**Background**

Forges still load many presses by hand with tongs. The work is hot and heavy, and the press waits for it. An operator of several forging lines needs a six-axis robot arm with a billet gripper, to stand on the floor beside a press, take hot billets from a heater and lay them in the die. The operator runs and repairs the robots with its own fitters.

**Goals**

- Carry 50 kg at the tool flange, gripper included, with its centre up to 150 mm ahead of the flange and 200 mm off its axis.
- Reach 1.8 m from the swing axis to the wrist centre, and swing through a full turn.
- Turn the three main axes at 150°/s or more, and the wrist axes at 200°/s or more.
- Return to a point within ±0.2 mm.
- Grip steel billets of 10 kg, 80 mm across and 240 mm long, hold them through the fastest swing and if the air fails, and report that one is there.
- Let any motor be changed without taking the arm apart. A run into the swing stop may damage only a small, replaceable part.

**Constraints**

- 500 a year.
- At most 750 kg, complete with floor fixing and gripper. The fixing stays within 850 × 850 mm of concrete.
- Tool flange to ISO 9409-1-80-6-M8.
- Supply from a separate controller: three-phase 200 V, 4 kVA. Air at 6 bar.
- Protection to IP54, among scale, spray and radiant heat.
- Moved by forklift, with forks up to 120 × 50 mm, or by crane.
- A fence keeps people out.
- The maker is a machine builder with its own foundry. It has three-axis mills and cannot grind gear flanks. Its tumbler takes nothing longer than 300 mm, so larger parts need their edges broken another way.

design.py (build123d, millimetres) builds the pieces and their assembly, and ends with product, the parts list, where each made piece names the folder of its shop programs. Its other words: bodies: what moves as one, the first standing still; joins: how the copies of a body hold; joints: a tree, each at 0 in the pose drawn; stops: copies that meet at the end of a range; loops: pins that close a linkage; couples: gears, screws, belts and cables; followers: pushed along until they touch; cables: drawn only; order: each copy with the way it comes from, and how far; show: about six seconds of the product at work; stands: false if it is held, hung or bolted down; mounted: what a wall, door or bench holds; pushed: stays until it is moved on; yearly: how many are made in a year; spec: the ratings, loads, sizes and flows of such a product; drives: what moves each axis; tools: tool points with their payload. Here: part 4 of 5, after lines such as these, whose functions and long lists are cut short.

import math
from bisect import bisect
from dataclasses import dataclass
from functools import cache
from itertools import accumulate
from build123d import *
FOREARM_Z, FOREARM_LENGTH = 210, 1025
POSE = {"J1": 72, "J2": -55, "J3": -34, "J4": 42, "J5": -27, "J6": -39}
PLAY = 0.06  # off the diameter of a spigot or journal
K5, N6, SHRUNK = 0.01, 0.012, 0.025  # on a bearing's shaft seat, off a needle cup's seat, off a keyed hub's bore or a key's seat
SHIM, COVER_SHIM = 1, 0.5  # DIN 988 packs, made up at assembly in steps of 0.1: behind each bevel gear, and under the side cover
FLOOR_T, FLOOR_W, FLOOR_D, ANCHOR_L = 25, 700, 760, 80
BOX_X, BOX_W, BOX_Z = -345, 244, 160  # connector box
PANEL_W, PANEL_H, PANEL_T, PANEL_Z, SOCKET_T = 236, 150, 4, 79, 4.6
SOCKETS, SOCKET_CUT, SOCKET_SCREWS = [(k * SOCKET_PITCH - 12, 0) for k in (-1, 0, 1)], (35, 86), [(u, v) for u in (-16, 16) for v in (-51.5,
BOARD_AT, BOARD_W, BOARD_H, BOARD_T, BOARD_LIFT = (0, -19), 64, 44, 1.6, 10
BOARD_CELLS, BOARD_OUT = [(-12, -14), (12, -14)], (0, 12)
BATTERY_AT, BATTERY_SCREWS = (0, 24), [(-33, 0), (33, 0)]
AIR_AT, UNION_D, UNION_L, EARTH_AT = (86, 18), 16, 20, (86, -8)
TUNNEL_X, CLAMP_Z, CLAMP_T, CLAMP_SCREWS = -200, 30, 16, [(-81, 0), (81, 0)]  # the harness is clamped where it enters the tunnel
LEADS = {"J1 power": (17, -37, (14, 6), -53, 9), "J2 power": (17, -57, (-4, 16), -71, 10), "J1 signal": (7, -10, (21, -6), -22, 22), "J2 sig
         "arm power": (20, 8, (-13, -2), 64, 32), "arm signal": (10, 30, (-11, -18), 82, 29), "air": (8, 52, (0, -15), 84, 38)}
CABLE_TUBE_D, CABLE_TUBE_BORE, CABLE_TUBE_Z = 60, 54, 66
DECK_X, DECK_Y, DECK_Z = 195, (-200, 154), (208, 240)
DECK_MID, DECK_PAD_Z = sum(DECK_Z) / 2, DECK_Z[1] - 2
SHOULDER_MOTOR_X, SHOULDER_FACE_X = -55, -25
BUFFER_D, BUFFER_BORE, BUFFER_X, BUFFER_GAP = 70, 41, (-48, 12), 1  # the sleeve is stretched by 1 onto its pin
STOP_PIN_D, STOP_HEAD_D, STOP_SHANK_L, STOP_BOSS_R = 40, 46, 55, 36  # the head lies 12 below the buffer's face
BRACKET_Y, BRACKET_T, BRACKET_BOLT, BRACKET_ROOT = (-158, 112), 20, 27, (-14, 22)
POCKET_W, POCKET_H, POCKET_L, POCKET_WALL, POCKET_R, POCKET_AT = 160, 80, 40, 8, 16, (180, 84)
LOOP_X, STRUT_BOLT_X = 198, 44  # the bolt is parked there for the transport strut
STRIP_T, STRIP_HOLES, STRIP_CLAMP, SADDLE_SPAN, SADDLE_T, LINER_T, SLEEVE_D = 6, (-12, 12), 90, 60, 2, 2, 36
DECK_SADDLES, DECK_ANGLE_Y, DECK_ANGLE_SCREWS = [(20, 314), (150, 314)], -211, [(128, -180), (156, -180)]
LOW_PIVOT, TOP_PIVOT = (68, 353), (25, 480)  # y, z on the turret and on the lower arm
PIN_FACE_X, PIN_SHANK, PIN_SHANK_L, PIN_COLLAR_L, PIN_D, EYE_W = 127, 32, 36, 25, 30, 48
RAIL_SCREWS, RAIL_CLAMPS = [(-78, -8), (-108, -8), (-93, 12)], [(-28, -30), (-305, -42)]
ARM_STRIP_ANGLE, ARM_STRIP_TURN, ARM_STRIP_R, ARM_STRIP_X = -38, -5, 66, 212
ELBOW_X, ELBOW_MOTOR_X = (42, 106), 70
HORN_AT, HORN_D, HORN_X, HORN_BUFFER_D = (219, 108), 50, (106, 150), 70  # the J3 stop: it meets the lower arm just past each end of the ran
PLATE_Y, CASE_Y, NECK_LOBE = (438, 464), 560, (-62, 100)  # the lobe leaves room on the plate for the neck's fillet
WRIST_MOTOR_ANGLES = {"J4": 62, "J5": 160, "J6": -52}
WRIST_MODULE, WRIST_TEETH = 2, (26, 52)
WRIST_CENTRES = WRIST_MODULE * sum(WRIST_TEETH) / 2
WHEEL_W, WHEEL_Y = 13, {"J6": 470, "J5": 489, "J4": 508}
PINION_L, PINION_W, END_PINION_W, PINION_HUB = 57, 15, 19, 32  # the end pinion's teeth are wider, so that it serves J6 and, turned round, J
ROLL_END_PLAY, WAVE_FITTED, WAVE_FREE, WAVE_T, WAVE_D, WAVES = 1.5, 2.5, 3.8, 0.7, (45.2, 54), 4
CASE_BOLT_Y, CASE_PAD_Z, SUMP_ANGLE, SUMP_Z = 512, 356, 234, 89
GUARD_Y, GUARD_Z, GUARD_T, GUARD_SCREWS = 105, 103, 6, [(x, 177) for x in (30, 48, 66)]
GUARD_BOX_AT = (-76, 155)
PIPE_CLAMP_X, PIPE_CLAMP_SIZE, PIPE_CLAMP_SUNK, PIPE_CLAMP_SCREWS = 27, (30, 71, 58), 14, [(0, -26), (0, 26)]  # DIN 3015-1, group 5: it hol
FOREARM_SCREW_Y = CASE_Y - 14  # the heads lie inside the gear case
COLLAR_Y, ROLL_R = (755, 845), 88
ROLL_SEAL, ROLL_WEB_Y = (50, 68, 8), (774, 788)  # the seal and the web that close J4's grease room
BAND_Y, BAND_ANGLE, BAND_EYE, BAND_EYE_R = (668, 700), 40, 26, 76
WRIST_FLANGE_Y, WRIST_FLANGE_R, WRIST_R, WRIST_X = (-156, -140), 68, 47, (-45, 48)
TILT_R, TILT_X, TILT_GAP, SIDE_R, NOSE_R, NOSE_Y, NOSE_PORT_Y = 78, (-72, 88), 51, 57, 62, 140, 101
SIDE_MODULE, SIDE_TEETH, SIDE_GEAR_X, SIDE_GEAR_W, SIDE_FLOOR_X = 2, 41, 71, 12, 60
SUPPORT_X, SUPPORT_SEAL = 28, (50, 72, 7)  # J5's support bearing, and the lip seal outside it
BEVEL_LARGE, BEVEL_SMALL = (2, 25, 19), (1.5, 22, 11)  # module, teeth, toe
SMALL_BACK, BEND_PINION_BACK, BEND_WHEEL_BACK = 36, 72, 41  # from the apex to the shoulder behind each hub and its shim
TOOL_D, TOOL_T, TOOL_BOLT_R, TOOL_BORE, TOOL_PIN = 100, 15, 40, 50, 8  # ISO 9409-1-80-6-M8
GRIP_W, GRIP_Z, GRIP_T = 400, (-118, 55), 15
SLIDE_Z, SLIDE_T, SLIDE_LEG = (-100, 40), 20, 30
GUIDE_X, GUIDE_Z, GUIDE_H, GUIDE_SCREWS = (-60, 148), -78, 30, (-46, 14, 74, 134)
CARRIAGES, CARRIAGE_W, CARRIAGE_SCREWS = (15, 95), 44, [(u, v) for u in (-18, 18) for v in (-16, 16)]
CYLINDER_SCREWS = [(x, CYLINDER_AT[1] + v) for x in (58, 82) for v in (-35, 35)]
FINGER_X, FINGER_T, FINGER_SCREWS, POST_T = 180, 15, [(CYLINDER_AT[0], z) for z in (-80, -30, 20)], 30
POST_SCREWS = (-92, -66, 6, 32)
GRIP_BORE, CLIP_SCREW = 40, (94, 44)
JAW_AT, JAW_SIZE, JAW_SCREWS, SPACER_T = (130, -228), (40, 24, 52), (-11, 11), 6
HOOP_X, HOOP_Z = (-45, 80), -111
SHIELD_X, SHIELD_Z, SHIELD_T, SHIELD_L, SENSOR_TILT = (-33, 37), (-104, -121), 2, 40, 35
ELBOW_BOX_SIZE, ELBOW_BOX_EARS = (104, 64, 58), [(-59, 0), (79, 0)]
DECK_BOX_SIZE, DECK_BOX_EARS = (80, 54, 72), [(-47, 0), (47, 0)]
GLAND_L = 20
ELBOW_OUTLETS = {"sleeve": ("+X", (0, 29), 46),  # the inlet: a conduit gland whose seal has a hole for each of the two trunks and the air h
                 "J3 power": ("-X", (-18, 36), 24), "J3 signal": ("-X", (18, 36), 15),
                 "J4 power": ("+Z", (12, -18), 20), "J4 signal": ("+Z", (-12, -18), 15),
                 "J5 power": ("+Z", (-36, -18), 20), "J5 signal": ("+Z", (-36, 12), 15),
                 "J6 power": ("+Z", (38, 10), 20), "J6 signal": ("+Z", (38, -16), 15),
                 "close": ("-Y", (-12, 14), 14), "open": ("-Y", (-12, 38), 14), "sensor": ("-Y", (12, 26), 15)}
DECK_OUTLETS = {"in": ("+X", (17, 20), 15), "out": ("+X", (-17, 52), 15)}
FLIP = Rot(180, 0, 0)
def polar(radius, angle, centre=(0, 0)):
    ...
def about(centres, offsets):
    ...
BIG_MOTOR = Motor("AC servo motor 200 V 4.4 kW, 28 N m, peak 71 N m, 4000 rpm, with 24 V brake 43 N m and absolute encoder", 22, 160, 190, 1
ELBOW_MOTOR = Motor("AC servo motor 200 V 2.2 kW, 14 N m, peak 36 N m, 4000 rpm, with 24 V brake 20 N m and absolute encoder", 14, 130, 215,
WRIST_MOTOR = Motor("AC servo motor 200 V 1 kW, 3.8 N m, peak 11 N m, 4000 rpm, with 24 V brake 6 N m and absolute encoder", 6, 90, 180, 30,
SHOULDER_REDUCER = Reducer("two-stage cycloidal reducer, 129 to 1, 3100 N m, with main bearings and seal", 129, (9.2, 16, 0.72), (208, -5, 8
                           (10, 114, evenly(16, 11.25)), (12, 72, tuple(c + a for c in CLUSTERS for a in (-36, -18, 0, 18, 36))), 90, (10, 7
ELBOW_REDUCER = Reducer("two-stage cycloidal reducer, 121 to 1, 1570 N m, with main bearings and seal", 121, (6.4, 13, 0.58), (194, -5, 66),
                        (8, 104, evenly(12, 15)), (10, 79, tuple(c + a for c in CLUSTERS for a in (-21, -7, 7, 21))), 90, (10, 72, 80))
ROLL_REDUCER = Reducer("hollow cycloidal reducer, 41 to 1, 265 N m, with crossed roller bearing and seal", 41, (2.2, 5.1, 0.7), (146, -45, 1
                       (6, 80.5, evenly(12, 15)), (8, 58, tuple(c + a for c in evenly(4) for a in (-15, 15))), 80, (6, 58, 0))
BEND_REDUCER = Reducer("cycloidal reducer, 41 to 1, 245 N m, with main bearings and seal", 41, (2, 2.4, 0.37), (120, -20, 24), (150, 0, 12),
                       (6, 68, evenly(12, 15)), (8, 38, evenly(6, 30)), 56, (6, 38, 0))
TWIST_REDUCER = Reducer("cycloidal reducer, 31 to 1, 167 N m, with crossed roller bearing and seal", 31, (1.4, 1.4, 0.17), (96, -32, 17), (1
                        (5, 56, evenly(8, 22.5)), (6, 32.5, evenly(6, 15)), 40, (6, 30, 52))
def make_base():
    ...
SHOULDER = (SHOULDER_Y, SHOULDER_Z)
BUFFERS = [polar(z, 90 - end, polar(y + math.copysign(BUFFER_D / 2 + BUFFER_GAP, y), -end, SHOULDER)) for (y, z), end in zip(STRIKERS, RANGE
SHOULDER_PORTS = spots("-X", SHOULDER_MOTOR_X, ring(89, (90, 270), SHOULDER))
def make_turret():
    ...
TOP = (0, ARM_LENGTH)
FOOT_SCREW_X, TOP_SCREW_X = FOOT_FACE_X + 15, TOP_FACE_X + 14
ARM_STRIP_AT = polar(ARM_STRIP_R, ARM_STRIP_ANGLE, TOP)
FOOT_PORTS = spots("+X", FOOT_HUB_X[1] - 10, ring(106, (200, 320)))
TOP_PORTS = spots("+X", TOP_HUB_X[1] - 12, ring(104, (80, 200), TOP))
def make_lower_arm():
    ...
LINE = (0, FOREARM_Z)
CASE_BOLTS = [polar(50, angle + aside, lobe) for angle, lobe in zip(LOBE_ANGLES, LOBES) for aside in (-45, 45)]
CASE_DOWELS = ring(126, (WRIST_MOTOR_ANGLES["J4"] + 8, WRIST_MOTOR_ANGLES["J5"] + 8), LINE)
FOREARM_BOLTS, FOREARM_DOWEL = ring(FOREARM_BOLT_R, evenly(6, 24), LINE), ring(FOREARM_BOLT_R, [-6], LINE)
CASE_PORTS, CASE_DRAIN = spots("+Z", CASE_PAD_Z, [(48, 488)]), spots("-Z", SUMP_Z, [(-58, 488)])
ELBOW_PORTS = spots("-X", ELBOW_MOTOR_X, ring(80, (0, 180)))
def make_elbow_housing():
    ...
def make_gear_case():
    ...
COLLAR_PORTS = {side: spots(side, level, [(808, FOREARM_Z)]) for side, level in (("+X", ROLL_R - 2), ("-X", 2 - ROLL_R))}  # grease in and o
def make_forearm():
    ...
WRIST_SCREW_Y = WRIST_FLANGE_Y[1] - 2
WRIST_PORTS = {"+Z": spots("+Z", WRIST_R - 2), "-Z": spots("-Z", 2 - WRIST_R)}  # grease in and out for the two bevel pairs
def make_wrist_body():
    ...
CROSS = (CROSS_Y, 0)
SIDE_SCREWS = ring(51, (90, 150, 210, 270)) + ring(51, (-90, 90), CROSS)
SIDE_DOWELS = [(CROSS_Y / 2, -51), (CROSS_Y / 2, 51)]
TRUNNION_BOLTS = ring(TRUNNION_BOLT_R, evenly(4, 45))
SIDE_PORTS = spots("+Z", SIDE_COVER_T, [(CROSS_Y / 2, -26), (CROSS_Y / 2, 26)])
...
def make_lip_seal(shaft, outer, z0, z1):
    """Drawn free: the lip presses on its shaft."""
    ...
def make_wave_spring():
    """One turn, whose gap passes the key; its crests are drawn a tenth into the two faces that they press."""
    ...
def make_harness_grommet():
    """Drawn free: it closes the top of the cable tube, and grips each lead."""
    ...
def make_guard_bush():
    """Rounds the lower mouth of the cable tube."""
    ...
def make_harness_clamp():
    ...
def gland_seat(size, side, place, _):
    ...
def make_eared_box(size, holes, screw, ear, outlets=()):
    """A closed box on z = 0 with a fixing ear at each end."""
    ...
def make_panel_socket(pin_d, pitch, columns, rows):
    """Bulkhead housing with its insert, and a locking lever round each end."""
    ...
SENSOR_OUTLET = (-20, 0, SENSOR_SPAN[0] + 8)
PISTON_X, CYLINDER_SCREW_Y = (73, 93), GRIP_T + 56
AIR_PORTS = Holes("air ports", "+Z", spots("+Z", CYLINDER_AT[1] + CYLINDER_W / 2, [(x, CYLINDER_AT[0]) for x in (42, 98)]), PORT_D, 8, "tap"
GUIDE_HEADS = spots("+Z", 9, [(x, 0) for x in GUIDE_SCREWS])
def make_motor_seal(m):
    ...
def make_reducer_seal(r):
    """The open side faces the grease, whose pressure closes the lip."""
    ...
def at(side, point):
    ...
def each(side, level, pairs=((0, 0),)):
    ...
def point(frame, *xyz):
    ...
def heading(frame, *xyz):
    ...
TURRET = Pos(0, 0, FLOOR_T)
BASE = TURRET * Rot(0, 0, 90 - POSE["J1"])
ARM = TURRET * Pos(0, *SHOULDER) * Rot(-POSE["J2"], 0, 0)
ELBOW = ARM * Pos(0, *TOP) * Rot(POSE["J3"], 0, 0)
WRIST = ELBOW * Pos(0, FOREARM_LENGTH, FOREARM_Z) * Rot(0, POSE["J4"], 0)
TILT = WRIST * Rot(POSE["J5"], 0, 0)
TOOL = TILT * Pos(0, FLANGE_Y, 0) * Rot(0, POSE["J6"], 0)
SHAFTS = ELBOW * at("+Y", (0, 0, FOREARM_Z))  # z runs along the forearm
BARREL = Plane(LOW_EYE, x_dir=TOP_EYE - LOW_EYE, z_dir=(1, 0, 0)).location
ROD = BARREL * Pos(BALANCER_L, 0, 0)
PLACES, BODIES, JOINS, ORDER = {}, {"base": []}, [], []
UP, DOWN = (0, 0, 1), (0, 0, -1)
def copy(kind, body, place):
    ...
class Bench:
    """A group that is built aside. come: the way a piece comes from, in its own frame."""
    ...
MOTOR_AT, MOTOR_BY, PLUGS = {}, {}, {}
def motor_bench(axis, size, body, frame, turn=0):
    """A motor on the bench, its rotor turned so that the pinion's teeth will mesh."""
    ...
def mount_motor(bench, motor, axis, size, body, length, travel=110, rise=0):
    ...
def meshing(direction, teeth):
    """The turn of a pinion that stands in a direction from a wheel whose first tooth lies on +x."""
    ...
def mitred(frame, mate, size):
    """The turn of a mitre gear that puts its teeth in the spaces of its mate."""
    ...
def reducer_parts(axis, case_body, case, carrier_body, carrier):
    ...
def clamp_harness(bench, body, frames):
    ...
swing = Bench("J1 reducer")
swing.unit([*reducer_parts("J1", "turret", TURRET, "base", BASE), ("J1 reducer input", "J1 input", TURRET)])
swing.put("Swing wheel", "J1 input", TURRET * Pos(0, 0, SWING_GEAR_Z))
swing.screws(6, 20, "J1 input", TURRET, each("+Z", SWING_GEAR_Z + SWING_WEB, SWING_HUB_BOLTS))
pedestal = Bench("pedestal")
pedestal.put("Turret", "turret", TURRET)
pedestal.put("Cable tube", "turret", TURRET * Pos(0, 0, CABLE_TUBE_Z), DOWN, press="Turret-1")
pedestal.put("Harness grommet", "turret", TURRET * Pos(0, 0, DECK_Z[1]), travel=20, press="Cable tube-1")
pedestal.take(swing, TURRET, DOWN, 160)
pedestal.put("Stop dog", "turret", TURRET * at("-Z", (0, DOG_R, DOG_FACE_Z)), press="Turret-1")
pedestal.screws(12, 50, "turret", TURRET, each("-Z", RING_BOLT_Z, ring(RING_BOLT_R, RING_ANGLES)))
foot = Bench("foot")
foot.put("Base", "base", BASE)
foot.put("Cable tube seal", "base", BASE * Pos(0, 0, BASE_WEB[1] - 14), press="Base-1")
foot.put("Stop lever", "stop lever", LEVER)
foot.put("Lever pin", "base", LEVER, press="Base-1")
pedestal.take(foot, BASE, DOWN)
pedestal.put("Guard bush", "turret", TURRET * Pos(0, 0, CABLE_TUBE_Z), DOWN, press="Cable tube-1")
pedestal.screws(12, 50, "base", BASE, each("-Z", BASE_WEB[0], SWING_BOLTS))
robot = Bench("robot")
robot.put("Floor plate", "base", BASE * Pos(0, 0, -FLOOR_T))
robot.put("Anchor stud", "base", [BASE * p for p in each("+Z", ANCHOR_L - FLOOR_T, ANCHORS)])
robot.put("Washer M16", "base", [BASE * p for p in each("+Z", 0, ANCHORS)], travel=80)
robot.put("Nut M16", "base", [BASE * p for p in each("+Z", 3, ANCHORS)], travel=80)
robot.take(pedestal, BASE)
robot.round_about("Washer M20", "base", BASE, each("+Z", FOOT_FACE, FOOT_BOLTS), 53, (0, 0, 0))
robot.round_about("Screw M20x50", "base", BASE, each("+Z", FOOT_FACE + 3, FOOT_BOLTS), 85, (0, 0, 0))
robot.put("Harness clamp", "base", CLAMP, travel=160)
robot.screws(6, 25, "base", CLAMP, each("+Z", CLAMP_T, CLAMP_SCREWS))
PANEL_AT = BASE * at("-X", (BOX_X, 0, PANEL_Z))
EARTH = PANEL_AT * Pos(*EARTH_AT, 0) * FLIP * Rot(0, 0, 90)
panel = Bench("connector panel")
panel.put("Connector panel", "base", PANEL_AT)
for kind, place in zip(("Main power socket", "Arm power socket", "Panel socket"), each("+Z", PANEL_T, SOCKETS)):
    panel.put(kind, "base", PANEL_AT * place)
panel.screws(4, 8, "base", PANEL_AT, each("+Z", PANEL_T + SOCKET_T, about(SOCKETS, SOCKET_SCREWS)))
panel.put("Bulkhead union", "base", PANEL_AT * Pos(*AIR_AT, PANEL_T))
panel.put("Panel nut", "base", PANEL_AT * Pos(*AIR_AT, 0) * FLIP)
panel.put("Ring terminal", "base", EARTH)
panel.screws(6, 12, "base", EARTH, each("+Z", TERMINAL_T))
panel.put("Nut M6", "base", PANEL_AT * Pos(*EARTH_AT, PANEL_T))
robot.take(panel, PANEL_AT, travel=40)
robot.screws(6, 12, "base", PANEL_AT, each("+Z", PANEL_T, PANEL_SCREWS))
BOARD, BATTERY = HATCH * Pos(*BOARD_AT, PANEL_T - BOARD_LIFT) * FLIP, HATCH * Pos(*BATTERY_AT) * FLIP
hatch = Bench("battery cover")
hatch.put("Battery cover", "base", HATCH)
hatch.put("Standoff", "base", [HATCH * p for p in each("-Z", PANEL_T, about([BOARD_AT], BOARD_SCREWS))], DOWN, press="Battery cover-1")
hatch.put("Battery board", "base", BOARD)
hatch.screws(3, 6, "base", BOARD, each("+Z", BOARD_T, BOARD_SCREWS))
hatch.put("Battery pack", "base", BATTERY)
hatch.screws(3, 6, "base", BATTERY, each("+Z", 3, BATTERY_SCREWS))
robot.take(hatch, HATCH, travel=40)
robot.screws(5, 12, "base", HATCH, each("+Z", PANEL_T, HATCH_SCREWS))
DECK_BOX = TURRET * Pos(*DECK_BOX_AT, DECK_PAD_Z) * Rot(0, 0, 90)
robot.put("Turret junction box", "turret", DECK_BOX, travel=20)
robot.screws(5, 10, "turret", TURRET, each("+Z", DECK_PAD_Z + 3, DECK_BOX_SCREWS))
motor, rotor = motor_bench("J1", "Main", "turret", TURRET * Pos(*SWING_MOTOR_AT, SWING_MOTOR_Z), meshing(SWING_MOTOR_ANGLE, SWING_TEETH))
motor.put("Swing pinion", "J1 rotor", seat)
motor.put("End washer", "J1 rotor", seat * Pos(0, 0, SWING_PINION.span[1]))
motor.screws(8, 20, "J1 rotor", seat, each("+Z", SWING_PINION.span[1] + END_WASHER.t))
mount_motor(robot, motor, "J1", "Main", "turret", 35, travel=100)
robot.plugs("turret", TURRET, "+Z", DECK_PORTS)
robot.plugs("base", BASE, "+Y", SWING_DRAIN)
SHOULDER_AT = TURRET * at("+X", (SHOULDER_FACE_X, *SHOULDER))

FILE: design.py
for number, place in enumerate(each("+X", BUFFER_X[0], BUFFERS), 1):
    stop = Bench(f"J2 stop {number}")
    stop_pin = stop.put("Stop pin", "turret", TURRET * place, press="Turret-1")
    stop.put("Stop buffer", "turret", TURRET * place, DOWN, 125, press=stop_pin)
    robot.take(stop, TURRET * place, travel=STOP_SHANK_L + 5)
shoulder = Bench("J2 reducer")
shoulder.unit(reducer_parts("J2", "turret", SHOULDER_AT, "lower arm", ARM * at("+X", (SHOULDER_FACE_X, 0, 0))))
shoulder.dowel("J2", SHOULDER_REDUCER, "lower arm")
robot.take(shoulder, SHOULDER_AT, travel=60)
robot.screws(10, 50, "turret", SHOULDER_AT, each("+Z", SHOULDER_REDUCER.flange[2], SHOULDER_REDUCER.case_ring()))
robot.put("Lower arm", "lower arm", ARM, (1, 0, 0), 200)
robot.screws(12, 35, "lower arm", ARM, each("+X", FOOT_SCREW_X, SHOULDER_REDUCER.carrier_ring()))
robot.plugs("lower arm", ARM, "+X", FOOT_PORTS + TOP_PORTS)
motor, rotor = motor_bench("J2", "Main", "turret", TURRET * at("-X", (SHOULDER_MOTOR_X, *SHOULDER)))
motor.put("J2 reducer input", "J2 rotor", rotor, DOWN)
motor.screws(8, 20, "J2 rotor", rotor, each("-Z", -BIG_MOTOR.tip - 7))
mount_motor(robot, motor, "J2", "Main", "turret", 30, travel=220)
robot.plugs("turret", TURRET, "-X", SHOULDER_PORTS)

PINS = {"turret": TURRET * at("+X", (PIN_FACE_X, *LOW_PIVOT)), "lower arm": ARM * at("+X", (PIN_FACE_X, *TOP_PIVOT))}
robot.put("Balancer pin", "turret", PINS["turret"], press="Turret-1")
robot.put("Balancer pin", "lower arm", PINS["lower arm"], press="Lower arm-1")
robot.unit([("Balancer barrel", "balancer barrel", BARREL), ("Balancer rod", "balancer rod", ROD)], travel=80)  # fitted empty, then charged
for body, pin in PINS.items():
    robot.put("End washer", body, pin * Pos(0, 0, PIN_L))
    robot.screws(8, 20, body, pin, each("+Z", PIN_L + END_WASHER.t))
robot.put("Balancer cap", "balancer rod", ROD * Pos(0, 0, EYE_W / 2))
robot.screws(5, 20, "balancer rod", ROD, each("+Z", EYE_W / 2 + 12, CAP_BOLTS))
RAIL = ROD * Pos(0, 0, HEAD_TOP + 10)
robot.put("Harness rail", "balancer rod", RAIL)
robot.screws(6, 16, "balancer rod", RAIL, each("+Z", STRIP_T, RAIL_SCREWS))

# ---------------------------------------------------------------- the upper arm: nested shafts, gear case, forearm
SHAFT_AT = {axis: SHAFTS * Pos(0, 0, y) for axis, y in SHAFT_Y.items()}
APEX = SHAFTS * Pos(0, 0, FOREARM_LENGTH) * FLIP
upper = Bench("upper arm")
upper.put("Elbow housing", "elbow", ELBOW)

shaft = Bench("J6 shaft")
shaft.put("J6 shaft", "J6 shaft", SHAFT_AT["J6"])
shaft.key("J6 shaft", "J6 shaft-1", SHAFT_AT["J6"], 15, SHAFT_KEYS["J6"][0])
shaft.put("J6 wheel", "J6 shaft", SHAFTS * Pos(0, 0, PLATE_Y[1]), DOWN, press="J6 shaft-1")
shaft.bearing("6202", SHAFT_AT["J6"], DOWN, "J6 shaft", "elbow", "J6 shaft-1")
upper.take(shaft, SHAFTS)

shaft = Bench("J5 shaft")
shaft.put("J5 shaft", "J5 shaft", SHAFT_AT["J5"])
NEEDLES = SHAFT_AT["J5"] * Pos(0, 0, J5_SHAFT.bore[1][1])
JOINS.append([shaft.unit([("Needle bearing cup", "J5 shaft", NEEDLES), ("Needle bearing cage", "J5 shaft", NEEDLES)])[0], "J5 shaft-1", "press"])
shaft.put("Shim 30", "J5 shaft", SHAFT_AT["J5"] * Pos(0, 0, J5_SHAFT.outside[1][1] - SHIM), DOWN)  # widens the shoulder for the bearing
shaft.bearing("6006", SHAFTS * Pos(0, 0, WHEEL_Y["J4"]), DOWN, "J5 shaft", "J4 shaft", "J5 shaft-1")
shaft.key("J5 shaft", "J5 shaft-1", SHAFT_AT["J5"], 30, SHAFT_KEYS["J5"][0])
shaft.put("J5 wheel", "J5 shaft", SHAFT_AT["J5"], DOWN, press="J5 shaft-1")
shaft.put("Thrust cage", "J5 shaft", SHAFT_AT["J5"], DOWN)  # passes the bevel pinion's thrust on to the J6 wheel and its bearing
upper.take(shaft, SHAFTS, travel=540)
upper.put("J4 wheel", "J4 shaft", SHAFTS * Pos(0, 0, WHEEL_Y["J4"]), travel=520)

tube = Bench("gear case and forearm")
tube.put("Gear case", "elbow", ELBOW)
tube.put("Dowel 8x20", "elbow", [ELBOW * p for p in each("+Y", CASE_Y - 10, FOREARM_DOWEL)], press="Gear case-1")
shaft = Bench("J4 shaft")
shaft.put("J4 shaft", "J4 shaft", SHAFT_AT["J4"])  # slides into its wheel and the reducer, keyed to both
shaft.bearing("6910", SHAFTS * Pos(0, 0, CASE_Y - 18), DOWN, "J4 shaft", "elbow", "J4 shaft-1")
shaft.key("J4 shaft", "J4 shaft-1", SHAFT_AT["J4"], 45, SHAFT_KEYS["J4"][0])
shaft.put("Wave spring", "J4 shaft", SHAFTS * Pos(0, 0, CASE_Y - 18 - WAVE_FITTED), DOWN, 25)
tube.take(shaft, SHAFTS)
forearm = Bench("forearm")
forearm.put("Forearm", "elbow", ELBOW)
forearm.put("J4 shaft seal", "elbow", SHAFTS * Pos(0, 0, ROLL_WEB_Y[1] - ROLL_SEAL[2]), travel=80, press="Forearm-1")
tube.take(forearm, SHAFTS, travel=300)
tube.washer_screws(10, 35, "elbow", ELBOW, each("-Y", FOREARM_SCREW_Y, FOREARM_BOLTS), travel=125)
tube.key("J4 shaft", "J4 shaft-1", SHAFT_AT["J4"], 45, SHAFT_KEYS["J4"][1])
upper.dowel_pair("8x20", "elbow", [ELBOW * p for p in each("+Y", PLATE_Y[1] - 10, CASE_DOWELS)], "Elbow housing-1")
upper.take(tube, SHAFTS, travel=560)
upper.washer_screws(10, 70, "elbow", ELBOW, each("+Y", CASE_BOLT_Y, CASE_BOLTS))
for side, points in ({"+Z": CASE_PORTS, "-Z": CASE_DRAIN} | COLLAR_PORTS).items():
    upper.plugs("elbow", ELBOW, side, points)

ROLL_AT = SHAFTS * Pos(0, 0, COLLAR_Y[1])
roll = Bench("J4 reducer")
roll.unit([*reducer_parts("J4", "elbow", ROLL_AT, "wrist", ROLL_AT * Rot(0, 0, POSE["J4"])), ("J4 reducer input", "J4 shaft", ROLL_AT)])
roll.dowel("J4", ROLL_REDUCER, "wrist")
upper.take(roll, ROLL_AT, travel=220)
upper.screws(6, 30, "elbow", ROLL_AT, each("+Z", ROLL_REDUCER.flange[2], ROLL_REDUCER.case_ring()))
upper.put("Shim 30", "J5 shaft", SHAFT_AT["J5"] * Pos(0, 0, J5_SHAFT.outside[1][2]), travel=90)
upper.bearing("6006", APEX * Pos(0, 0, BEND_PINION_BACK), DOWN, "J5 shaft", "wrist", "J5 shaft-1", travel=90)
upper.bevels(APEX, ("J5 bevel pinion", "J5 shaft", "J5 shaft-1"), ("J6 bevel gear", "J6 shaft", "J6 shaft-1"))

# ---------------------------------------------------------------- the wrist
SIDE_AT = TILT * at("+X", (0, 0, 0))
SUPPORT = SIDE_AT * Pos(0, 0, SUPPORT_X)
wrist = Bench("wrist body")
wrist.put("Wrist body", "wrist", WRIST)
JOINS.append([wrist.unit([("Bearing 6910 inner ring", "tilt", SUPPORT), ("Bearing 6910 outer ring", "wrist", SUPPORT)])[1], "Wrist body-1", "press"])
wrist.put("Trunnion seal", "wrist", SIDE_AT * Pos(0, 0, WRIST_X[1]) * FLIP, DOWN, 20, press="Wrist body-1")
upper.take(wrist, WRIST, (0, 1, 0), 160)
upper.washer_screws(8, 30, "wrist", WRIST, each("+Y", WRIST_SCREW_Y, ROLL_REDUCER.carrier_ring()))
IDLER_TURN = mitred(SIDE_AT, APEX, BEVEL_SMALL)
IDLER_AT, CROSS_AT = SIDE_AT * Rot(0, 0, IDLER_TURN), SIDE_AT * Pos(*CROSS) * Rot(0, 0, meshing(0, (SIDE_TEETH, SIDE_TEETH)) - IDLER_TURN)
upper.put("Tilt housing", "tilt", TILT, (0, 1, 0), 140)

BEND_AT, BEND_CARRIER_AT, BEND_APEX = TILT * at("-X", (TILT_X[0], 0, 0)), WRIST * at("-X", (TILT_X[0], 0, 0)), WRIST * at("-X", (0, 0, 0))
bend, turn = Bench("J5 reducer"), Rot(0, 0, mitred(BEND_APEX, APEX, BEVEL_LARGE))
bend.unit([*reducer_parts("J5", "tilt", BEND_AT, "wrist", BEND_CARRIER_AT), ("J5 reducer input", "J5 input", BEND_CARRIER_AT * turn)])
bend.bevels(BEND_APEX * turn, ("J5 bevel wheel", "J5 input", "J5 reducer input-1"))
bend.dowel("J5", BEND_REDUCER, "wrist")
upper.take(bend, BEND_AT)
upper.screws(8, 65, "wrist", BEND_CARRIER_AT, each("+Z", BEND_SCREW_Z, BEND_REDUCER.carrier_ring()))
BEND_COVER_AT = BEND_AT * Pos(0, 0, BEND_REDUCER.flange[2])
upper.put("Bend cover", "tilt", BEND_COVER_AT)
upper.screws(6, 35, "tilt", BEND_COVER_AT, each("+Z", 11, BEND_REDUCER.case_ring()))
upper.plugs("tilt", BEND_COVER_AT, "+Z", BEND_PORTS)

upper.put("Trunnion", "tilt", SIDE_AT * Pos(0, 0, SMALL_BACK))
upper.screws(5, 12, "tilt", SIDE_AT, each("+Z", SIDE_FLOOR_X + 4, TRUNNION_BOLTS))
for body, frame in (("J6 idler", IDLER_AT), ("J6 cross shaft", CROSS_AT)):
    shaft, start = Bench(body), frame * Pos(0, 0, SIDE_SHAFT_X)
    name = shaft.put("Side shaft", body, start)
    shaft.bearing("6302", frame * Pos(0, 0, SMALL_BACK), DOWN, body, "tilt", name)
    shaft.bevels(frame, ("J6 bevel gear", body, name))
    shaft.key(body, name, start, 15, SHAFT_KEYS["side"][1])
    shaft.put("Side gear", body, frame * Pos(0, 0, SIDE_GEAR_X), press=name)
    shaft.bearing("6202", frame * Pos(0, 0, TILT_X[1]), UP, body, "tilt", name)
    upper.take(shaft, frame)
SIDE_COVER_AT = SIDE_AT * Pos(0, 0, TILT_X[1])
upper.dowel_pair("5x12", "tilt", [SIDE_COVER_AT * p for p in each("+Z", -6, SIDE_DOWELS)], "Tilt housing-1")
cover = Bench("side cover")
cover.put("Side cover", "tilt", SIDE_COVER_AT)
cover.put("Shim 25", "tilt", [SIDE_COVER_AT * p for p in each("-Z", COVER_SEAT, [(0, 0), CROSS])], travel=20)
upper.take(cover, SIDE_COVER_AT)
upper.screws(5, 16, "tilt", SIDE_COVER_AT, each("+Z", 6, SIDE_SCREWS))
upper.plugs("tilt", SIDE_COVER_AT * Pos(0, 0, -2), "+Z", SIDE_PORTS)

TWIST_AT, FLANGE_AT = TILT * at("+Y", (0, NOSE_Y, 0)), TOOL * at("+Y", (0, -TOOL_T, 0))
TWIST_APEX = TILT * at("+Y", (0, *CROSS))
twist, turn = Bench("J6 reducer"), Rot(0, 0, mitred(TWIST_APEX, CROSS_AT, BEVEL_SMALL))
twist.unit([*reducer_parts("J6", "tilt", TWIST_AT, "flange", TWIST_AT * Rot(0, 0, POSE["J6"])), ("J6 reducer input", "J6 input", TWIST_AT * turn)])
twist.bevels(TWIST_APEX * turn, ("J6 bevel gear", "J6 input", "J6 reducer input-1"))
twist.dowel("J6", TWIST_REDUCER, "flange")
upper.take(twist, TWIST_AT)
upper.screws(5, 30, "tilt", TWIST_AT, each("+Z", TWIST_REDUCER.flange[2], TWIST_REDUCER.case_ring()))
for side in WRIST_PORTS:
    upper.plugs("wrist", WRIST, side, WRIST_PORTS[side])
    upper.plugs("tilt", TILT, side, NOSE_PORTS[side])
upper.put("Tool flange", "flange", FLANGE_AT)
upper.screws(6, 16, "flange", FLANGE_AT, each("+Z", 8, TWIST_REDUCER.carrier_ring()))

# ---------------------------------------------------------------- the four elbow motors, J3 and the guard
for axis, kind, reversed_, box in (("J6", "End pinion", False, 0), ("J5", "Middle pinion", False, 180), ("J4", "End pinion", True, 0)):
    angle = WRIST_MOTOR_ANGLES[axis]
    frame = ELBOW * each("-Y", PLATE_Y[0], [polar(WRIST_CENTRES, angle, LINE)])[0] * Rot(0, 0, box)
    motor, rotor = motor_bench(axis, "Wrist", "elbow", frame, meshing(angle, WRIST_TEETH) - box)
    seat = rotor * Pos(0, 0, -WRIST_MOTOR.shoulder) * FLIP
    motor.put(kind, f"{axis} rotor", seat * Pos(0, 0, PINION_L) * FLIP if reversed_ else seat, DOWN if reversed_ else UP)
    motor.put("Pinion washer", f"{axis} rotor", seat * Pos(0, 0, PINION_L))
    motor.screws(6, 16, f"{axis} rotor", seat, each("+Z", PINION_L + 2))
    # 99 behind its seat, the pinion's screw clears the plate's cast face by 4. J6's motor comes down there, between the plate and the elbow's barrel
    mount_motor(upper, motor, axis, "Wrist", "elbow", 20, travel=99, rise=300 if axis == "J6" else 0)

ELBOW_AT = ELBOW * at("+X", (ELBOW_X[1], 0, 0))
elbow = Bench("J3 reducer")
elbow.unit(reducer_parts("J3", "elbow", ELBOW_AT, "lower arm", ARM * at("+X", (ELBOW_X[1], *TOP))))
elbow.dowel("J3", ELBOW_REDUCER, "lower arm")
upper.take(elbow, ELBOW_AT, travel=60)
upper.washer_screws(8, 50, "elbow", ELBOW, each("-X", ELBOW_MOTOR_X, ELBOW_REDUCER.case_ring()))
motor, rotor = motor_bench("J3", "Elbow", "elbow", ELBOW * at("-X", (ELBOW_MOTOR_X, 0, 0)) * Rot(0, 0, -90))
motor.put("J3 reducer input", "J3 rotor", rotor, DOWN)
motor.screws(8, 20, "J3 rotor", rotor, each("-Z", -ELBOW_MOTOR.tip - 7))
mount_motor(upper, motor, "J3", "Elbow", "elbow", 30, travel=150)
upper.plugs("elbow", ELBOW, "-X", ELBOW_PORTS)
upper.put("Elbow buffer", "elbow", ELBOW * each("+X", HORN_X[0] + 2, [HORN_AT])[0], press="Elbow housing-1")
guard = Bench("guard")  # it goes onto the end of the harness first
guard.put("Motor guard", "elbow", ELBOW)
ELBOW_BOX = ELBOW * each("+Y", GUARD_Y + GUARD_T, [GUARD_BOX_AT])[0]
guard.put("Elbow junction box", "elbow", ELBOW_BOX, travel=90)
guard.screws(5, 8, "elbow", ELBOW, each("+Y", GUARD_Y + GUARD_T + 3, GUARD_BOX_SCREWS))
PIPE_CLAMP = ELBOW * each("+Y", GUARD_Y + GUARD_T, [PIPE_CLAMP_AT])[0]
guard.put("Pipe clamp half", "elbow", PIPE_CLAMP, travel=90)
guard.put("Pipe clamp half", "elbow", PIPE_CLAMP * Pos(0, 0, PIPE_CLAMP_SIZE[2]) * FLIP, DOWN, 90)
guard.screws(6, 50, "elbow", PIPE_CLAMP, each("+Z", PIPE_CLAMP_SIZE[2] - PIPE_CLAMP_SUNK, PIPE_CLAMP_SCREWS))
upper.take(guard, ELBOW, travel=260)
upper.screws(8, 20, "elbow", ELBOW, each("+Z", GUARD_Z + GUARD_T, GUARD_SCREWS))
robot.take(upper, ELBOW, (-1, 0, 0))
robot.screws(10, 30, "lower arm", ARM, each("+X", TOP_SCREW_X, ELBOW_REDUCER.carrier_ring(TOP)))

# ---------------------------------------------------------------- harness fittings and forklift brackets
robot.put("Harness bracket", "turret", TURRET)
robot.screws(8, 16, "turret", TURRET, each("+Z", DECK_PAD_Z + STRIP_T, DECK_ANGLE_SCREWS))
DECK_CLAMPS = [TURRET * place for place in each("-Y", DECK_ANGLE_Y, DECK_SADDLES)]
clamp_harness(robot, "turret", DECK_CLAMPS)
STRIP = ARM * at("+X", (ARM_STRIP_X, *ARM_STRIP_AT)) * Rot(0, 0, ARM_STRIP_TURN - 90)
robot.put("Harness strip", "lower arm", STRIP)
robot.screws(6, 16, "lower arm", STRIP, each("+Z", STRIP_T, [(u, 0) for u in STRIP_HOLES]))
ARM_CLAMP = STRIP * Pos(0, STRIP_CLAMP, STRIP_T)
clamp_harness(robot, "lower arm", [ARM_CLAMP])
ROD_CLAMPS = [RAIL * Pos(u, v, STRIP_T) for u, v in RAIL_CLAMPS]
clamp_harness(robot, "balancer rod", ROD_CLAMPS)

for number, (sense, y) in enumerate(((s, y) for s in (1, -1) for y in BRACKET_Y), 1):
    frame = TURRET * Pos(sense * DECK_X, y, DECK_MID) * Rot(0, 0, 90 - 90 * sense)
    plane, bracket = frame * at("-Y", (0, BRACKET_T / 2, 0)), Bench(f"forklift bracket {number}")
    name = bracket.put("Bracket arm", "turret", plane)  # MAG fillet welds all round, 6 leg
    bracket.put("Bracket foot", "turret", frame * at("+X", (0, 0, 0)), DOWN, weld=name)
    name = bracket.put("Fork pocket", "turret", plane * Pos(*POCKET_AT, BRACKET_T / 2), (0, 1, 0), weld=name)
    bracket.put("Lifting loop", "turret", plane * Pos(LOOP_X, POCKET_AT[1] + POCKET_H / 2, 0), (0, 1, 0), weld=name)
    bracket.put("Strut bolt", "turret", plane * Pos(STRUT_BOLT_X, 4, 0) * (Pos(0, 0, BRACKET_T) if sense > 0 else FLIP))
    robot.take(bracket, frame, (1, 0, 0))
    robot.screws(12, 40, "turret", frame, each("+X", BRACKET_T, [(-BRACKET_BOLT, 0), (BRACKET_BOLT, 0)]))

# ---------------------------------------------------------------- the gripper
robot.put("Dowel 8x20", "flange", TOOL * at("+Y", (TOOL_BOLT_R, -8, 0)), press="Tool flange-1")
robot.put("Centring ring", "flange", TOOL * at("+Y", (0, 0, 0)))
robot.put("Gripper plate", "flange", TOOL, (0, 1, 0))
robot.screws(8, 20, "flange", TOOL, each("+Y", 6.5, TOOL_BOLTS))
robot.put("Sensor hoop", "flange", TOOL * at("-Y", (0, GRIP_T + STRIP_T, 0)), DOWN)
robot.screws(4, 16, "flange", TOOL, each("+Y", GRIP_T + STRIP_T, [(x, HOOP_Z - 1) for x in HOOP_X]))
SENSOR = TOOL * SENSOR_SEAT
eye = Bench("billet sensor")
eye.put("Sensor bracket", "flange", TOOL)
eye.put("Billet sensor", "flange", SENSOR, DOWN, 20)
eye.put("Sensor nut", "flange", SENSOR * Pos(0, 0, SHIELD_T), travel=20)
robot.take(eye, SENSOR, travel=60)
robot.screws(4, 12, "flange", TOOL, each("+Y", GRIP_T + SHIELD_T, SENSOR_SCREWS))
CLIP = TOOL * each("-Y", 0, [CLIP_SCREW])[0] * Rot(0, 0, 180) * Pos(-P_CLIP_HX, 0, 0)
robot.unit([("P-clip band", "flange", CLIP), ("P-clip liner", "flange", CLIP)], travel=20)
robot.screws(5, 12, "flange", CLIP, each("+Z", 2 * P_CLIP_T + 0.2, [(P_CLIP_HX, 0)]))
robot.unit([("Gripper cylinder body", "flange", TOOL), ("Gripper cylinder slide", "jaw", TOOL)], (0, 1, 0))
robot.screws(8, 70, "flange", TOOL, each("+Y", CYLINDER_SCREW_Y, CYLINDER_SCREWS))
robot.put("Air fitting", "flange", [TOOL * at("+Z", p) for p in AIR_PORTS.points])
GUIDE = TOOL * at("+Y", (0, GRIP_T, GUIDE_Z))
robot.put("Guide rail", "flange", GUIDE)
robot.screws(5, 20, "flange", GUIDE, [at("+Z", p) for p in GUIDE_HEADS])
robot.put("Guide carriage", "jaw", [GUIDE * Pos(x, 0, 0) for x in CARRIAGES], (1, 0, 0), 180)
robot.put("Finger slide", "jaw", TOOL, (0, 1, 0))
robot.screws(5, 25, "jaw", TOOL, each("+Y", SLIDE_Y + SLIDE_T, SLIDE_SCREWS))
robot.screws(8, 35, "jaw", TOOL, [at("+X", p) for p in ROD_SCREW])
robot.put("Finger post", "flange", TOOL, (0, 1, 0))
robot.screws(8, 30, "flange", TOOL, each("-Y", 0, [(POST_X, z) for z in POST_SCREWS]))
for body, sense, inward, outward in (("flange", -1, "+X", "-X"), ("jaw", 1, "-X", "+X")):
    inner, outer = sense * FINGER_X, sense * (FINGER_X + FINGER_T)
    robot.put("Finger", body, TOOL * at("+X", (min(inner, outer), 0, 0)), (0, 0, sense))
    robot.screws(8, 30, body, TOOL, each(outward, outer, FINGER_SCREWS))
    pad = TOOL * at(inward, (inner, *JAW_AT))
    robot.put("Ceramic spacer", body, [pad * Pos(*hole) for hole in JAW_HOLES])  # keeps the billet's heat from the finger
    robot.put("Jaw", body, pad * Pos(0, 0, SPACER_T))
    robot.screws(6, 30, body, TOOL, each(outward, outer, about([JAW_AT], JAW_HOLES)))
BAND = SHAFTS * Rot(0, 0, BAND_ANGLE)
for y in BAND_Y:
    name = copy("Hose band", "elbow", BAND * Pos(0, 0, y))
    robot.steps.append({"put": [name], "in_place": "opened"})
    JOINS.append([name, "Forearm-1", "clamp"])
ORDER.extend(robot.steps)


# ================================================================ cables and hoses
def route(body, frame, *stops):
    """Stops on a body: x, y, z, and the way that the cable runs there if it is held."""
    return [(body, point(frame, *s[:3]), heading(frame, *s[3:]) if s[3:] else None) for s in stops]


def plug(axis, k):
    """The end in a motor's power plug (0) or its encoder and brake plug (1)."""
    end = (0, 0, 30, 0, 0, -1) if k else (0, 0, 42, 0, 0, -1) if axis in WRIST_MOTOR_ANGLES else (*PLUG_OUTLET, -1, 0, 0)
    return route("turret" if axis in ("J1", "J2") else "elbow", PLUGS[axis][k], end)


def gland(name, sense=1):
    body, box, size, outlets = ("elbow", ELBOW_BOX, ELBOW_BOX_SIZE, ELBOW_OUTLETS) if name in ELBOW_OUTLETS else ("turret", DECK_BOX, DECK_BOX_SIZE, DECK_OUTLETS)
    return route(body, box * gland_seat(size, *outlets[name]).location, (0, 0, GLAND_L, 0, 0, sense))


def saddle(body, frame, sense=1):
    return route(body, frame, (0, 0, SLEEVE_D / 2, sense, 0, 0))


def banded(u, v):
    return route("elbow", BAND, *((BAND_EYE_R + u, v, y, 0, 0, 1) for y in BAND_Y))


def clipped(u, v):
    return route("flange", CLIP, (-u, 0, P_CLIP_D / 2 + P_CLIP_LINER + P_CLIP_T + v, 0, -1, 0))


def cable(d, finish, *routes):
    stops, through = [stop for r in routes for stop in r], []
    for k, (body, where, along) in enumerate(stops):
        if not along:
            before, after = Vector(where) - Vector(stops[k - 1][1]), Vector(stops[k + 1][1]) - Vector(where)
            along = heading(Pos(), *(before * (after.length / before.length) + after * (before.length / after.length)))
        through.append([body, where, along])
    return {"d": d, "finish": finish, "through": through}


def trunk(name, socket, top=DECK_Z[1], over=()):
    """From a panel socket through the clamp, round a slack loop under the reducer and up the cable tube: J1's twist spreads over 0.7 m"""
    d, lane, (x, y), radius, z = LEADS[name]
    u, v, _ = point(BASE.inverse() * TURRET, x, y, 0)
    side, r, reach = math.copysign(1, radius), abs(radius), math.hypot(LOOP_AT - u, v)
    leave, bend = math.degrees(math.atan2(v, u - LOOP_AT) + side * math.acos(r / reach)), min(math.sqrt(reach ** 2 - r ** 2), max(3.1 * d, 38))
    way_in = polar(1, leave - 90 * side)
    return (route("base", BASE, (SOCKET_X, *socket, 1, 0, 0), *over, (TUNNEL_X - CLAMP_T, lane, CLAMP_Z, 1, 0, 0), (-130, lane, CLAMP_Z, 1, 0, 0),
                  (0, radius, z, 1, 0, 0), (LOOP_AT, radius, z, 1, 0, 0), (LOOP_AT + r, 0, z, 0, -side, 0), (*polar(r, leave, (LOOP_AT, 0)), z, *way_in, 0),
                  (u - 0.99 * bend * way_in[0], v - 0.99 * bend * way_in[1], z, *way_in, 0), (u, v, z + bend, 0, 0, 1))
            + route("turret", TURRET, (x, y, top, 0, 0, 1)))


def tie(harness, k, turns=1, finish="white plastic"):
    """A cable tie round a cable at one of its stops, or a binding of several turns."""
    (body, where, along), d = harness["through"][k], min(4, harness["d"] / 4)
    coil = [(*polar((harness["d"] + d / 2) / 2, a), d * (turns - 1) * (a / (360 * turns) - 0.5), *polar(1, a + 90), 0) for a in range(0, 360 * turns + 1, 90)]
    return cable(d, finish, route(body, Plane(tuple(where), z_dir=tuple(along)).location, *coil))


RUBBER, HOSE, SOCKET_X, LOOP_AT, SLEEVE_Z = "black rubber", "black plastic", BOX_X - PANEL_T + 22, 90, DECK_Z[1] + 16
MAIN_Y, ARM_Y, SIGNAL_Y = (u for u, _ in SOCKETS)
AIR_ENDS = [(p.X, p.Y, p.Z + FITTING_H, 0, 0, -1) for p in AIR_PORTS.points]
# The sleeve's loops in front of the balancer's foot and in front of the elbow are the slack for the whole range of J2 and J3
# It is soft, and its cables lie loose in it: its tightest bend is a radius of 60, three diameters of the thickest.
# Where J2 flexes it, the radius stays over 3.5 diameters of the sleeve; at the elbow, over four of the thickest cable.
SLEEVE = cable(SLEEVE_D, "#8c8884 rubber", route("turret", TURRET, (-11, -9, SLEEVE_Z, 0, 0, 1), (-76, -64, 345), (-87, -113, 347)),
               saddle("turret", DECK_CLAMPS[0]), saddle("turret", DECK_CLAMPS[1]), route("turret", TURRET, (267, -170, 291), (268, -74, 282), (236, 92, 291), (230, 162, 396), (262, 66, 496)),
               saddle("balancer rod", ROD_CLAMPS[1]), saddle("balancer rod", ROD_CLAMPS[0]), route("lower arm", ARM, (250, 62, 640)),
               saddle("lower arm", ARM_CLAMP, -1), route("elbow", ELBOW, (196, 186, 158), (179, 322, 77), (182, 227, -13), (172, 148, 39), (126, 133, 132)),
               route("elbow", PIPE_CLAMP, (PIPE_CLAMP_SIZE[0] / 2, 0, PIPE_CLAMP_SIZE[2] / 2, -1, 0, 0)), gland("sleeve", -1))
ELBOW_LEADS = [  # from the elbow junction box to the four motors
    cable(13, RUBBER, gland("J3 power"), route("elbow", ELBOW, (-207, 68, 150)), plug("J3", 0)),
    cable(6, RUBBER, gland("J3 signal"), route("elbow", ELBOW, (-186, 103, 122), (-150, -40, 110), (-70, -94, 85)), plug("J3", 1)),
    cable(10, RUBBER, gland("J4 power"), route("elbow", ELBOW, (-9, 244, 191), (72, 249, 242)), plug("J4", 0)),
    cable(6, RUBBER, gland("J4 signal"), route("elbow", ELBOW, (-18, 229, 219), (70, 252, 275)), plug("J4", 1)),
    cable(10, RUBBER, gland("J5 power"), route("elbow", ELBOW, (-112, 250, 205)), plug("J5", 0)),
    cable(6, RUBBER, gland("J5 signal"), route("elbow", ELBOW, (-112, 255, 180)), plug("J5", 1)),
    cable(10, RUBBER, gland("J6 power"), route("elbow", ELBOW, (100, 283, 137)), plug("J6", 0)),
    cable(6, RUBBER, gland("J6 signal"), route("elbow", ELBOW, (28, 231, 178), (92, 262, 172)), plug("J6", 1)),
]
CABLES = [
    # J1: power straight to the motor; encoder and brake through the turret junction box
    cable(17, RUBBER, trunk("J1 power", (MAIN_Y + 5, 70)), route("turret", TURRET, (71, 5, 306, 1, 0.15, 0.1)), plug("J1", 0)),
    cable(7, RUBBER, trunk("J1 signal", (SIGNAL_Y - 6, 104), over=[(-266, -2, 66)]), route("turret", TURRET, (79, 8, 285), (119, 4, 264)), gland("in", -1)),
    cable(7, RUBBER, gland("out"), route("turret", TURRET, (160, -5, 305), (118, 8, 335), (92, 8, 385)), plug("J1", 1)),
    # J2, through the window of the cheek
    cable(17, RUBBER, trunk("J2 power", (MAIN_Y - 3, 48)), route("turret", TURRET, (-54, 1, 318), (-112, -42, 339), (-180, -52, 344), (-240, 20, 355), (-222, 200, 390)), plug("J2", 0)),
    cable(7, RUBBER, trunk("J2 signal", (SIGNAL_Y - 12, 92), over=[(-276, -10, 64)]), route("turret", TURRET, (-30, 21, 322), (-112, -34, 362), (-180, -42, 366), (-222, 20, 385), (-212, 190, 410)), plug("J2", 1)),
    # J3 to J6: power, encoders with brakes and user I/O, and air run into the grey sleeve
    cable(20, RUBBER, trunk("arm power", (ARM_Y + 6, 48), SLEEVE_Z)),
    cable(10, RUBBER, trunk("arm signal", (SIGNAL_Y, 48), SLEEVE_Z)),
    cable(HOSE_D, HOSE, trunk("air", (AIR_AT[0], PANEL_Z - AIR_AT[1]), SLEEVE_Z)),
    SLEEVE, tie(SLEEVE, 2), tie(SLEEVE, 5), tie(SLEEVE, -3, turns=4), tie(SLEEVE, 8, turns=6, finish=HOSE),
    *ELBOW_LEADS, *(tie(lead, k) for lead in ELBOW_LEADS for k in range(1, len(lead["through"]) - 1)),
    # the gripper's two air hoses and its sensor lead: over the gear case, through the bands' eyes, and in a loop round the wrist
    # The loop lets J4 and J6 together go about one turn, to which the controller holds them; the bare robot goes two on each
    cable(HOSE_D, HOSE, gland("close"), route("elbow", ELBOW, (-98, 132, 285), (-87, 205, 338), (-20, 390, 362), (92, 440, 325), (112, 520, 255), (82, 610, 185)),
          banded(0, -5), route("elbow", ELBOW, (80, 800, 130), (149, 960, 135)),
          route("flange", TOOL, (117, -78, -28)), clipped(-4, 0), route("flange", TOOL, (62, 28, 146), AIR_ENDS[0])),
    cable(HOSE_D, HOSE, gland("open"), route("elbow", ELBOW, (-96, 151, 280), (-87, 208, 328), (-20, 388, 352), (92, 432, 318), (112, 512, 248), (84, 606, 176)),
          banded(0, 5), route("elbow", ELBOW, (78, 800, 121), (157, 962, 127)),
          route("flange", TOOL, (127, -86, -29)), clipped(4, 0), route("flange", TOOL, (105, 18, 90), AIR_ENDS[1])),
    cable(5, RUBBER, gland("sensor"), route("elbow", ELBOW, (-81, 142, 283), (-79, 208, 334), (-15, 383, 358), (98, 434, 324), (119, 516, 252), (90, 610, 182)),
          banded(7, 0), route("elbow", ELBOW, (86, 800, 124), (160, 960, 137)),
          route("flange", TOOL, (117, -70, -6)), clipped(0, 5.4), route("flange", TOOL, (44, -8, 144), (-49, -8, 70), (-82, -12, -66)), route("flange", SENSOR, (*SENSOR_OUTLET, 1, 0, 0))),
    # earth, from the stud to the power socket
    cable(5, "#8fb52a plastic", route("base", EARTH, (TERMINAL_L - TERMINAL_B / 2, 0, TERMINAL_TUBE / 2, 1, 0, 0)),
          route("base", PANEL_AT, (EARTH_AT[0], -42, -19, 0, 0, -1), (60, -42, -44, -1, 0, 0), (MAIN_Y + 26, -40, -44, -1, 0, 0), (MAIN_Y, -36, PANEL_T - 22, 0, 0, 1))),
    # encoder back-up: cells to the board, and board to the signal socket with slack to lift the cover off
    *(cable(3, "red plastic", route("base", BATTERY, (x, 0, 18, 0, 0, 1), (x, 15, 33, 0, 1, 0)), route("base", BOARD, (x, y, 12, 0, 0, -1), (x, y, BOARD_T, 0, 0, -1))) for x, y in BOARD_CELLS),
    cable(5, "grey plastic", route("base", BOARD, (*BOARD_OUT, BOARD_T, 0, 0, 1)),
          route("base", BASE, (-220, 10, 113, 0, -1, 0), (-245, -20, 113, -1, 0, 0), (-272, 10, 113, 0, 1, 0), (SOCKET_X, SIGNAL_Y + 8, 112, -1, 0, 0))),
]


def placed(kind, piece):
    return [place * piece for place in PLACES[kind]]


if __name__ == "__main__":
    assembly = Compound(children=[
        *placed("J1 reducer case", make_swing_case()),  # J1 reducer case
        *placed("J1 reducer seal", make_lip_seal(2 * SWING_CARRIER_R, 2 * SWING_CARRIER_R + 16.08, 95, 105)),  # J1 reducer seal
        *placed("J1 reducer carrier", make_swing_carrier()),  # J1 reducer carrier
        *placed("J1 reducer input", make_swing_input()),  # J1 reducer input
        *placed("Swing wheel", make_swing_wheel()),  # Swing wheel
        *placed("Turret", make_turret()),  # Turret
        *placed("Cable tube", make_cable_tube()),  # Cable tube
        *placed("Harness grommet", make_harness_grommet()),  # Harness grommet
        *placed("Guard bush", make_guard_bush()),  # Guard bush
        *placed("Harness clamp", make_harness_clamp()),  # Harness clamp
        *placed("Stop dog", make_stop_dog()),  # Stop dog
        *placed("Stop lever", make_stop_lever()),  # Stop lever
        *placed("Lever pin", make_lever_pin()),  # Lever pin
        *placed("Base", make_base()),  # Base
        *placed("Cable tube seal", make_lip_seal(CABLE_TUBE_D, 80, 0, 8)),  # Cable tube seal
        *placed("Floor plate", make_floor_plate()),  # Floor plate
        *placed("Anchor stud", make_pin(16, -ANCHOR_L, 0)),  # Anchor stud
        *placed("Washer M16", make_ring(30, 17, 0, 3)),  # Washer M16
        *placed("Nut M16", make_hexagon(24, 14.8, 16)),  # Nut M16
        *placed("Washer M20", make_ring(37, 21, 0, 3)),  # Washer M20
        *placed("Connector panel", make_connector_panel()),  # Connector panel
        *placed("Standoff", make_ring(4.2, 3, 0, BOARD_LIFT)),  # Standoff
        *placed("Main power socket", make_panel_socket(6, 13, 6, 1)),  # Main power socket
        *placed("Arm power socket", make_panel_socket(4, 13, 6, 2)),  # Arm power socket
        *placed("Panel socket", make_panel_socket(1.6, 5, 12, 6)),  # Panel socket
        *placed("Bulkhead union", make_bulkhead_union()),  # Bulkhead union
        *placed("Panel nut", make_hexagon(19, 2.5, UNION_D)),  # Panel nut
        *placed("Ring terminal", make_terminal_lug()),  # Ring terminal
        *placed("Nut M6", make_hexagon(10, 5.2, 6)),  # Nut M6
        *placed("Battery board", make_battery_board()),  # Battery board
        *placed("Battery cover", make_battery_cover()),  # Battery cover
        *placed("Battery pack", make_eared_box((56, 32, 18), BATTERY_SCREWS, 3, 3)),  # Battery pack
        *placed("Main motor frame", make_motor_frame(BIG_MOTOR)),  # Main motor frame
        *placed("Main motor stator", make_motor_stator(BIG_MOTOR)),  # Main motor stator
        *placed("Main motor front bearing", make_motor_bearing(BIG_MOTOR, 0)),  # Main motor front bearing
        *placed("Main motor rear bearing", make_motor_bearing(BIG_MOTOR, 2)),  # Main motor rear bearing
        *placed("Main motor brake", make_motor_brake(BIG_MOTOR)),  # Main motor brake
        *placed("Main motor encoder", make_motor_encoder(BIG_MOTOR)),  # Main motor encoder
        *placed("Main motor seal", make_motor_seal(BIG_MOTOR)),  # Main motor seal
        *placed("Main motor rotor", make_motor_rotor(BIG_MOTOR)),  # Main motor rotor
        *placed("Swing pinion", make_swing_pinion()),  # Swing pinion
        *placed("End washer", make_end_washer()),  # End washer
        *placed("Power plug", make_power_plug()),  # Power plug

        *placed("Angled power plug", make_angled_plug()),  # Angled power plug
        *placed("Motor plug", make_motor_plug()),  # Motor plug
        *placed("Grease plug", make_grease_plug()),  # Grease plug
        *placed("Stop buffer", make_ring(BUFFER_D, BUFFER_BORE, 0, STOP_L)),  # Stop buffer
        *placed("Stop pin", make_stop_pin()),  # Stop pin
        *placed("Elbow buffer", make_ring(HORN_BUFFER_D, HORN_D - 1, 0, HORN_X[1] - HORN_X[0] - 2)),  # Elbow buffer
        *placed("J2 reducer case", make_reducer_case(SHOULDER_REDUCER)),  # J2 reducer case
        *placed("J2 reducer seal", make_reducer_seal(SHOULDER_REDUCER)),  # J2 reducer seal
        *placed("J2 reducer carrier", make_reducer_carrier(SHOULDER_REDUCER)),  # J2 reducer carrier
        *placed("Lower arm", make_lower_arm()),  # Lower arm
        *placed("J2 reducer input", make_input_gear(SHOULDER_REDUCER, BIG_MOTOR)),  # J2 reducer input
        *placed("Balancer pin", make_balancer_pin()),  # Balancer pin
        *placed("Balancer barrel", make_balancer_barrel()),  # Balancer barrel
        *placed("Balancer rod", make_balancer_rod()),  # Balancer rod
        *placed("Balancer cap", make_balancer_cap()),  # Balancer cap
        *placed("Harness rail", make_harness_rail()),  # Harness rail
        *placed("Elbow housing", make_elbow_housing()),  # Elbow housing
        *placed("J6 shaft", make_j6_shaft()),  # J6 shaft
        *placed("Key", make_key()),  # Key
        *placed("J6 wheel", make_j6_wheel()),  # J6 wheel
        *placed("Bearing 6202 inner ring", make_bearing_ring("6202", inner=True)),  # Bearing 6202 inner ring
        *placed("Bearing 6202 outer ring", make_bearing_ring("6202", inner=False)),  # Bearing 6202 outer ring
        *placed("J5 shaft", make_j5_shaft()),  # J5 shaft
        *placed("Needle bearing cup", make_needle_cup()),  # Needle bearing cup
        *placed("Needle bearing cage", make_needle_needles()),  # Needle bearing cage
        *placed("Shim 15", make_ring(21, 15 + PLAY, 0, SHIM)),  # Shim 15
        *placed("Shim 25", make_ring(35 - PLAY, 25, 0, COVER_SHIM)),  # Shim 25
        *placed("Shim 30", make_ring(42, 30 + PLAY, 0, SHIM)),  # Shim 30
        *placed("Bearing 6006 inner ring", make_bearing_ring("6006", inner=True)),  # Bearing 6006 inner ring
        *placed("Bearing 6006 outer ring", make_bearing_ring("6006", inner=False)),  # Bearing 6006 outer ring
        *placed("J5 wheel", make_j5_wheel()),  # J5 wheel
        *placed("Thrust cage", make_ring(47, 30 + PLAY, -2, 0)),  # Thrust cage
        *placed("J4 wheel", make_j4_wheel()),  # J4 wheel
        *placed("Wave spring", make_wave_spring()),  # Wave spring
        *placed("Dowel 8x20", make_pin(8 + K5, 0, 20)),  # Dowel 8x20
        *placed("Diamond dowel 8x20", make_diamond_dowel(8, 20)),  # Diamond dowel 8x20
        *placed("Gear case", make_gear_case()),  # Gear case
        *placed("J4 shaft", make_j4_shaft()),  # J4 shaft
        *placed("Bearing 6910 inner ring", make_bearing_ring("6910", inner=True)),  # Bearing 6910 inner ring
        *placed("Bearing 6910 outer ring", make_bearing_ring("6910", inner=False)),  # Bearing 6910 outer ring
        *placed("Forearm", make_forearm()),  # Forearm
        *placed("J4 shaft seal", make_lip_seal(*ROLL_SEAL[:2], 0, ROLL_SEAL[2])),  # J4 shaft seal
        *placed("J4 reducer case", make_reducer_case(ROLL_REDUCER)),  # J4 reducer case
        *placed("J4 reducer seal", make_reducer_seal(ROLL_REDUCER)),  # J4 reducer seal
        *placed("J4 reducer carrier", make_reducer_carrier(ROLL_REDUCER)),  # J4 reducer carrier
        *placed("J4 reducer input", make_roll_input()),  # J4 reducer input
        *placed("J5 bevel pinion", make_bevel(*BEVELS["J5 bevel pinion"])),  # J5 bevel pinion
        *placed("Set screw", make_set_screw()),  # Set screw
        *placed("J6 bevel gear", make_bevel(*BEVELS["J6 bevel gear"])),  # J6 bevel gear
        *placed("Wrist body", make_wrist_body()),  # Wrist body
        *placed("Bearing 6302 inner ring", make_bearing_ring("6302", inner=True)),  # Bearing 6302 inner ring
        *placed("Bearing 6302 outer ring", make_bearing_ring("6302", inner=False)),  # Bearing 6302 outer ring
        *placed("Tilt housing", make_tilt_housing()),  # Tilt housing
        *placed("J5 reducer case", make_reducer_case(BEND_REDUCER)),  # J5 reducer case
        *placed("J5 reducer seal", make_reducer_seal(BEND_REDUCER)),  # J5 reducer seal
        *placed("J5 reducer carrier", make_reducer_carrier(BEND_REDUCER)),  # J5 reducer carrier
        *placed("J5 reducer input", make_stub_input(BEND_REDUCER, -31, 20.5, 26)),  # J5 reducer input
        *placed("J5 bevel wheel", make_bevel(*BEVELS["J5 bevel wheel"])),  # J5 bevel wheel
        *placed("Bend cover", make_bend_cover()),  # Bend cover
        *placed("Trunnion", make_trunnion()),  # Trunnion
        *placed("Trunnion seal", make_lip_seal(*SUPPORT_SEAL[:2], 0, SUPPORT_SEAL[2])),  # Trunnion seal
        *placed("Side shaft", make_side_shaft()),  # Side shaft
        *placed("Side gear", make_side_gear()),  # Side gear
        *placed("Dowel 5x12", make_pin(5 + K5, 0, 12)),  # Dowel 5x12
        *placed("Diamond dowel 5x12", make_diamond_dowel(5, 12)),  # Diamond dowel 5x12
        *placed("Diamond dowel 6x12", make_diamond_dowel(6, 12)),  # Diamond dowel 6x12
        *placed("Diamond dowel 10x20", make_diamond_dowel(10, 20)),  # Diamond dowel 10x20
        *placed("Side cover", make_side_cover()),  # Side cover
        *placed("J6 reducer case", make_reducer_case(TWIST_REDUCER)),  # J6 reducer case
        *placed("J6 reducer seal", make_reducer_seal(TWIST_REDUCER)),  # J6 reducer seal
        *placed("J6 reducer carrier", make_reducer_carrier(TWIST_REDUCER)),  # J6 reducer carrier
        *placed("J6 reducer input", make_stub_input(TWIST_REDUCER, -22, 25, 10)),  # J6 reducer input
        *placed("Tool flange", make_tool_flange()),  # Tool flange
        *placed("Wrist motor frame", make_motor_frame(WRIST_MOTOR)),  # Wrist motor frame
        *placed("Wrist motor stator", make_motor_stator(WRIST_MOTOR)),  # Wrist motor stator
        *placed("Wrist motor front bearing", make_motor_bearing(WRIST_MOTOR, 0)),  # Wrist motor front bearing
        *placed("Wrist motor rear bearing", make_motor_bearing(WRIST_MOTOR, 2)),  # Wrist motor rear bearing
        *placed("Wrist motor brake", make_motor_brake(WRIST_MOTOR)),  # Wrist motor brake
        *placed("Wrist motor encoder", make_motor_encoder(WRIST_MOTOR)),  # Wrist motor encoder
        *placed("Wrist motor seal", make_motor_seal(WRIST_MOTOR)),  # Wrist motor seal
        *placed("Wrist motor rotor", make_motor_rotor(WRIST_MOTOR)),  # Wrist motor rotor
        *placed("End pinion", make_end_pinion()),  # End pinion
        *placed("Pinion washer", make_ring(22, 6.6, 0, 2)),  # Pinion washer
        *placed("Middle pinion", make_middle_pinion()),  # Middle pinion
        *placed("J3 reducer case", make_reducer_case(ELBOW_REDUCER)),  # J3 reducer case
        *placed("J3 reducer seal", make_reducer_seal(ELBOW_REDUCER)),  # J3 reducer seal
        *placed("J3 reducer carrier", make_reducer_carrier(ELBOW_REDUCER)),  # J3 reducer carrier
        *placed("Elbow motor frame", make_motor_frame(ELBOW_MOTOR)),  # Elbow motor frame
        *placed("Elbow motor stator", make_motor_stator(ELBOW_MOTOR)),  # Elbow motor stator
        *placed("Elbow motor front bearing", make_motor_bearing(ELBOW_MOTOR, 0)),  # Elbow motor front bearing
        *placed("Elbow motor rear bearing", make_motor_bearing(ELBOW_MOTOR, 2)),  # Elbow motor rear bearing
        *placed("Elbow motor brake", make_motor_brake(ELBOW_MOTOR)),  # Elbow motor brake
        *placed("Elbow motor encoder", make_motor_encoder(ELBOW_MOTOR)),  # Elbow motor encoder
        *placed("Elbow motor seal", make_motor_seal(ELBOW_MOTOR)),  # Elbow motor seal
        *placed("Elbow motor rotor", make_motor_rotor(ELBOW_MOTOR)),  # Elbow motor rotor
        *placed("J3 reducer input", make_input_gear(ELBOW_REDUCER, ELBOW_MOTOR)),  # J3 reducer input
        *placed("Motor guard", make_motor_guard()),  # Motor guard
        *placed("Elbow junction box", make_eared_box(ELBOW_BOX_SIZE, ELBOW_BOX_EARS, 5, 3, ELBOW_OUTLETS.values())),  # Elbow junction box
        *placed("Turret junction box", make_eared_box(DECK_BOX_SIZE, DECK_BOX_EARS, 5, 3, DECK_OUTLETS.values())),  # Turret junction box
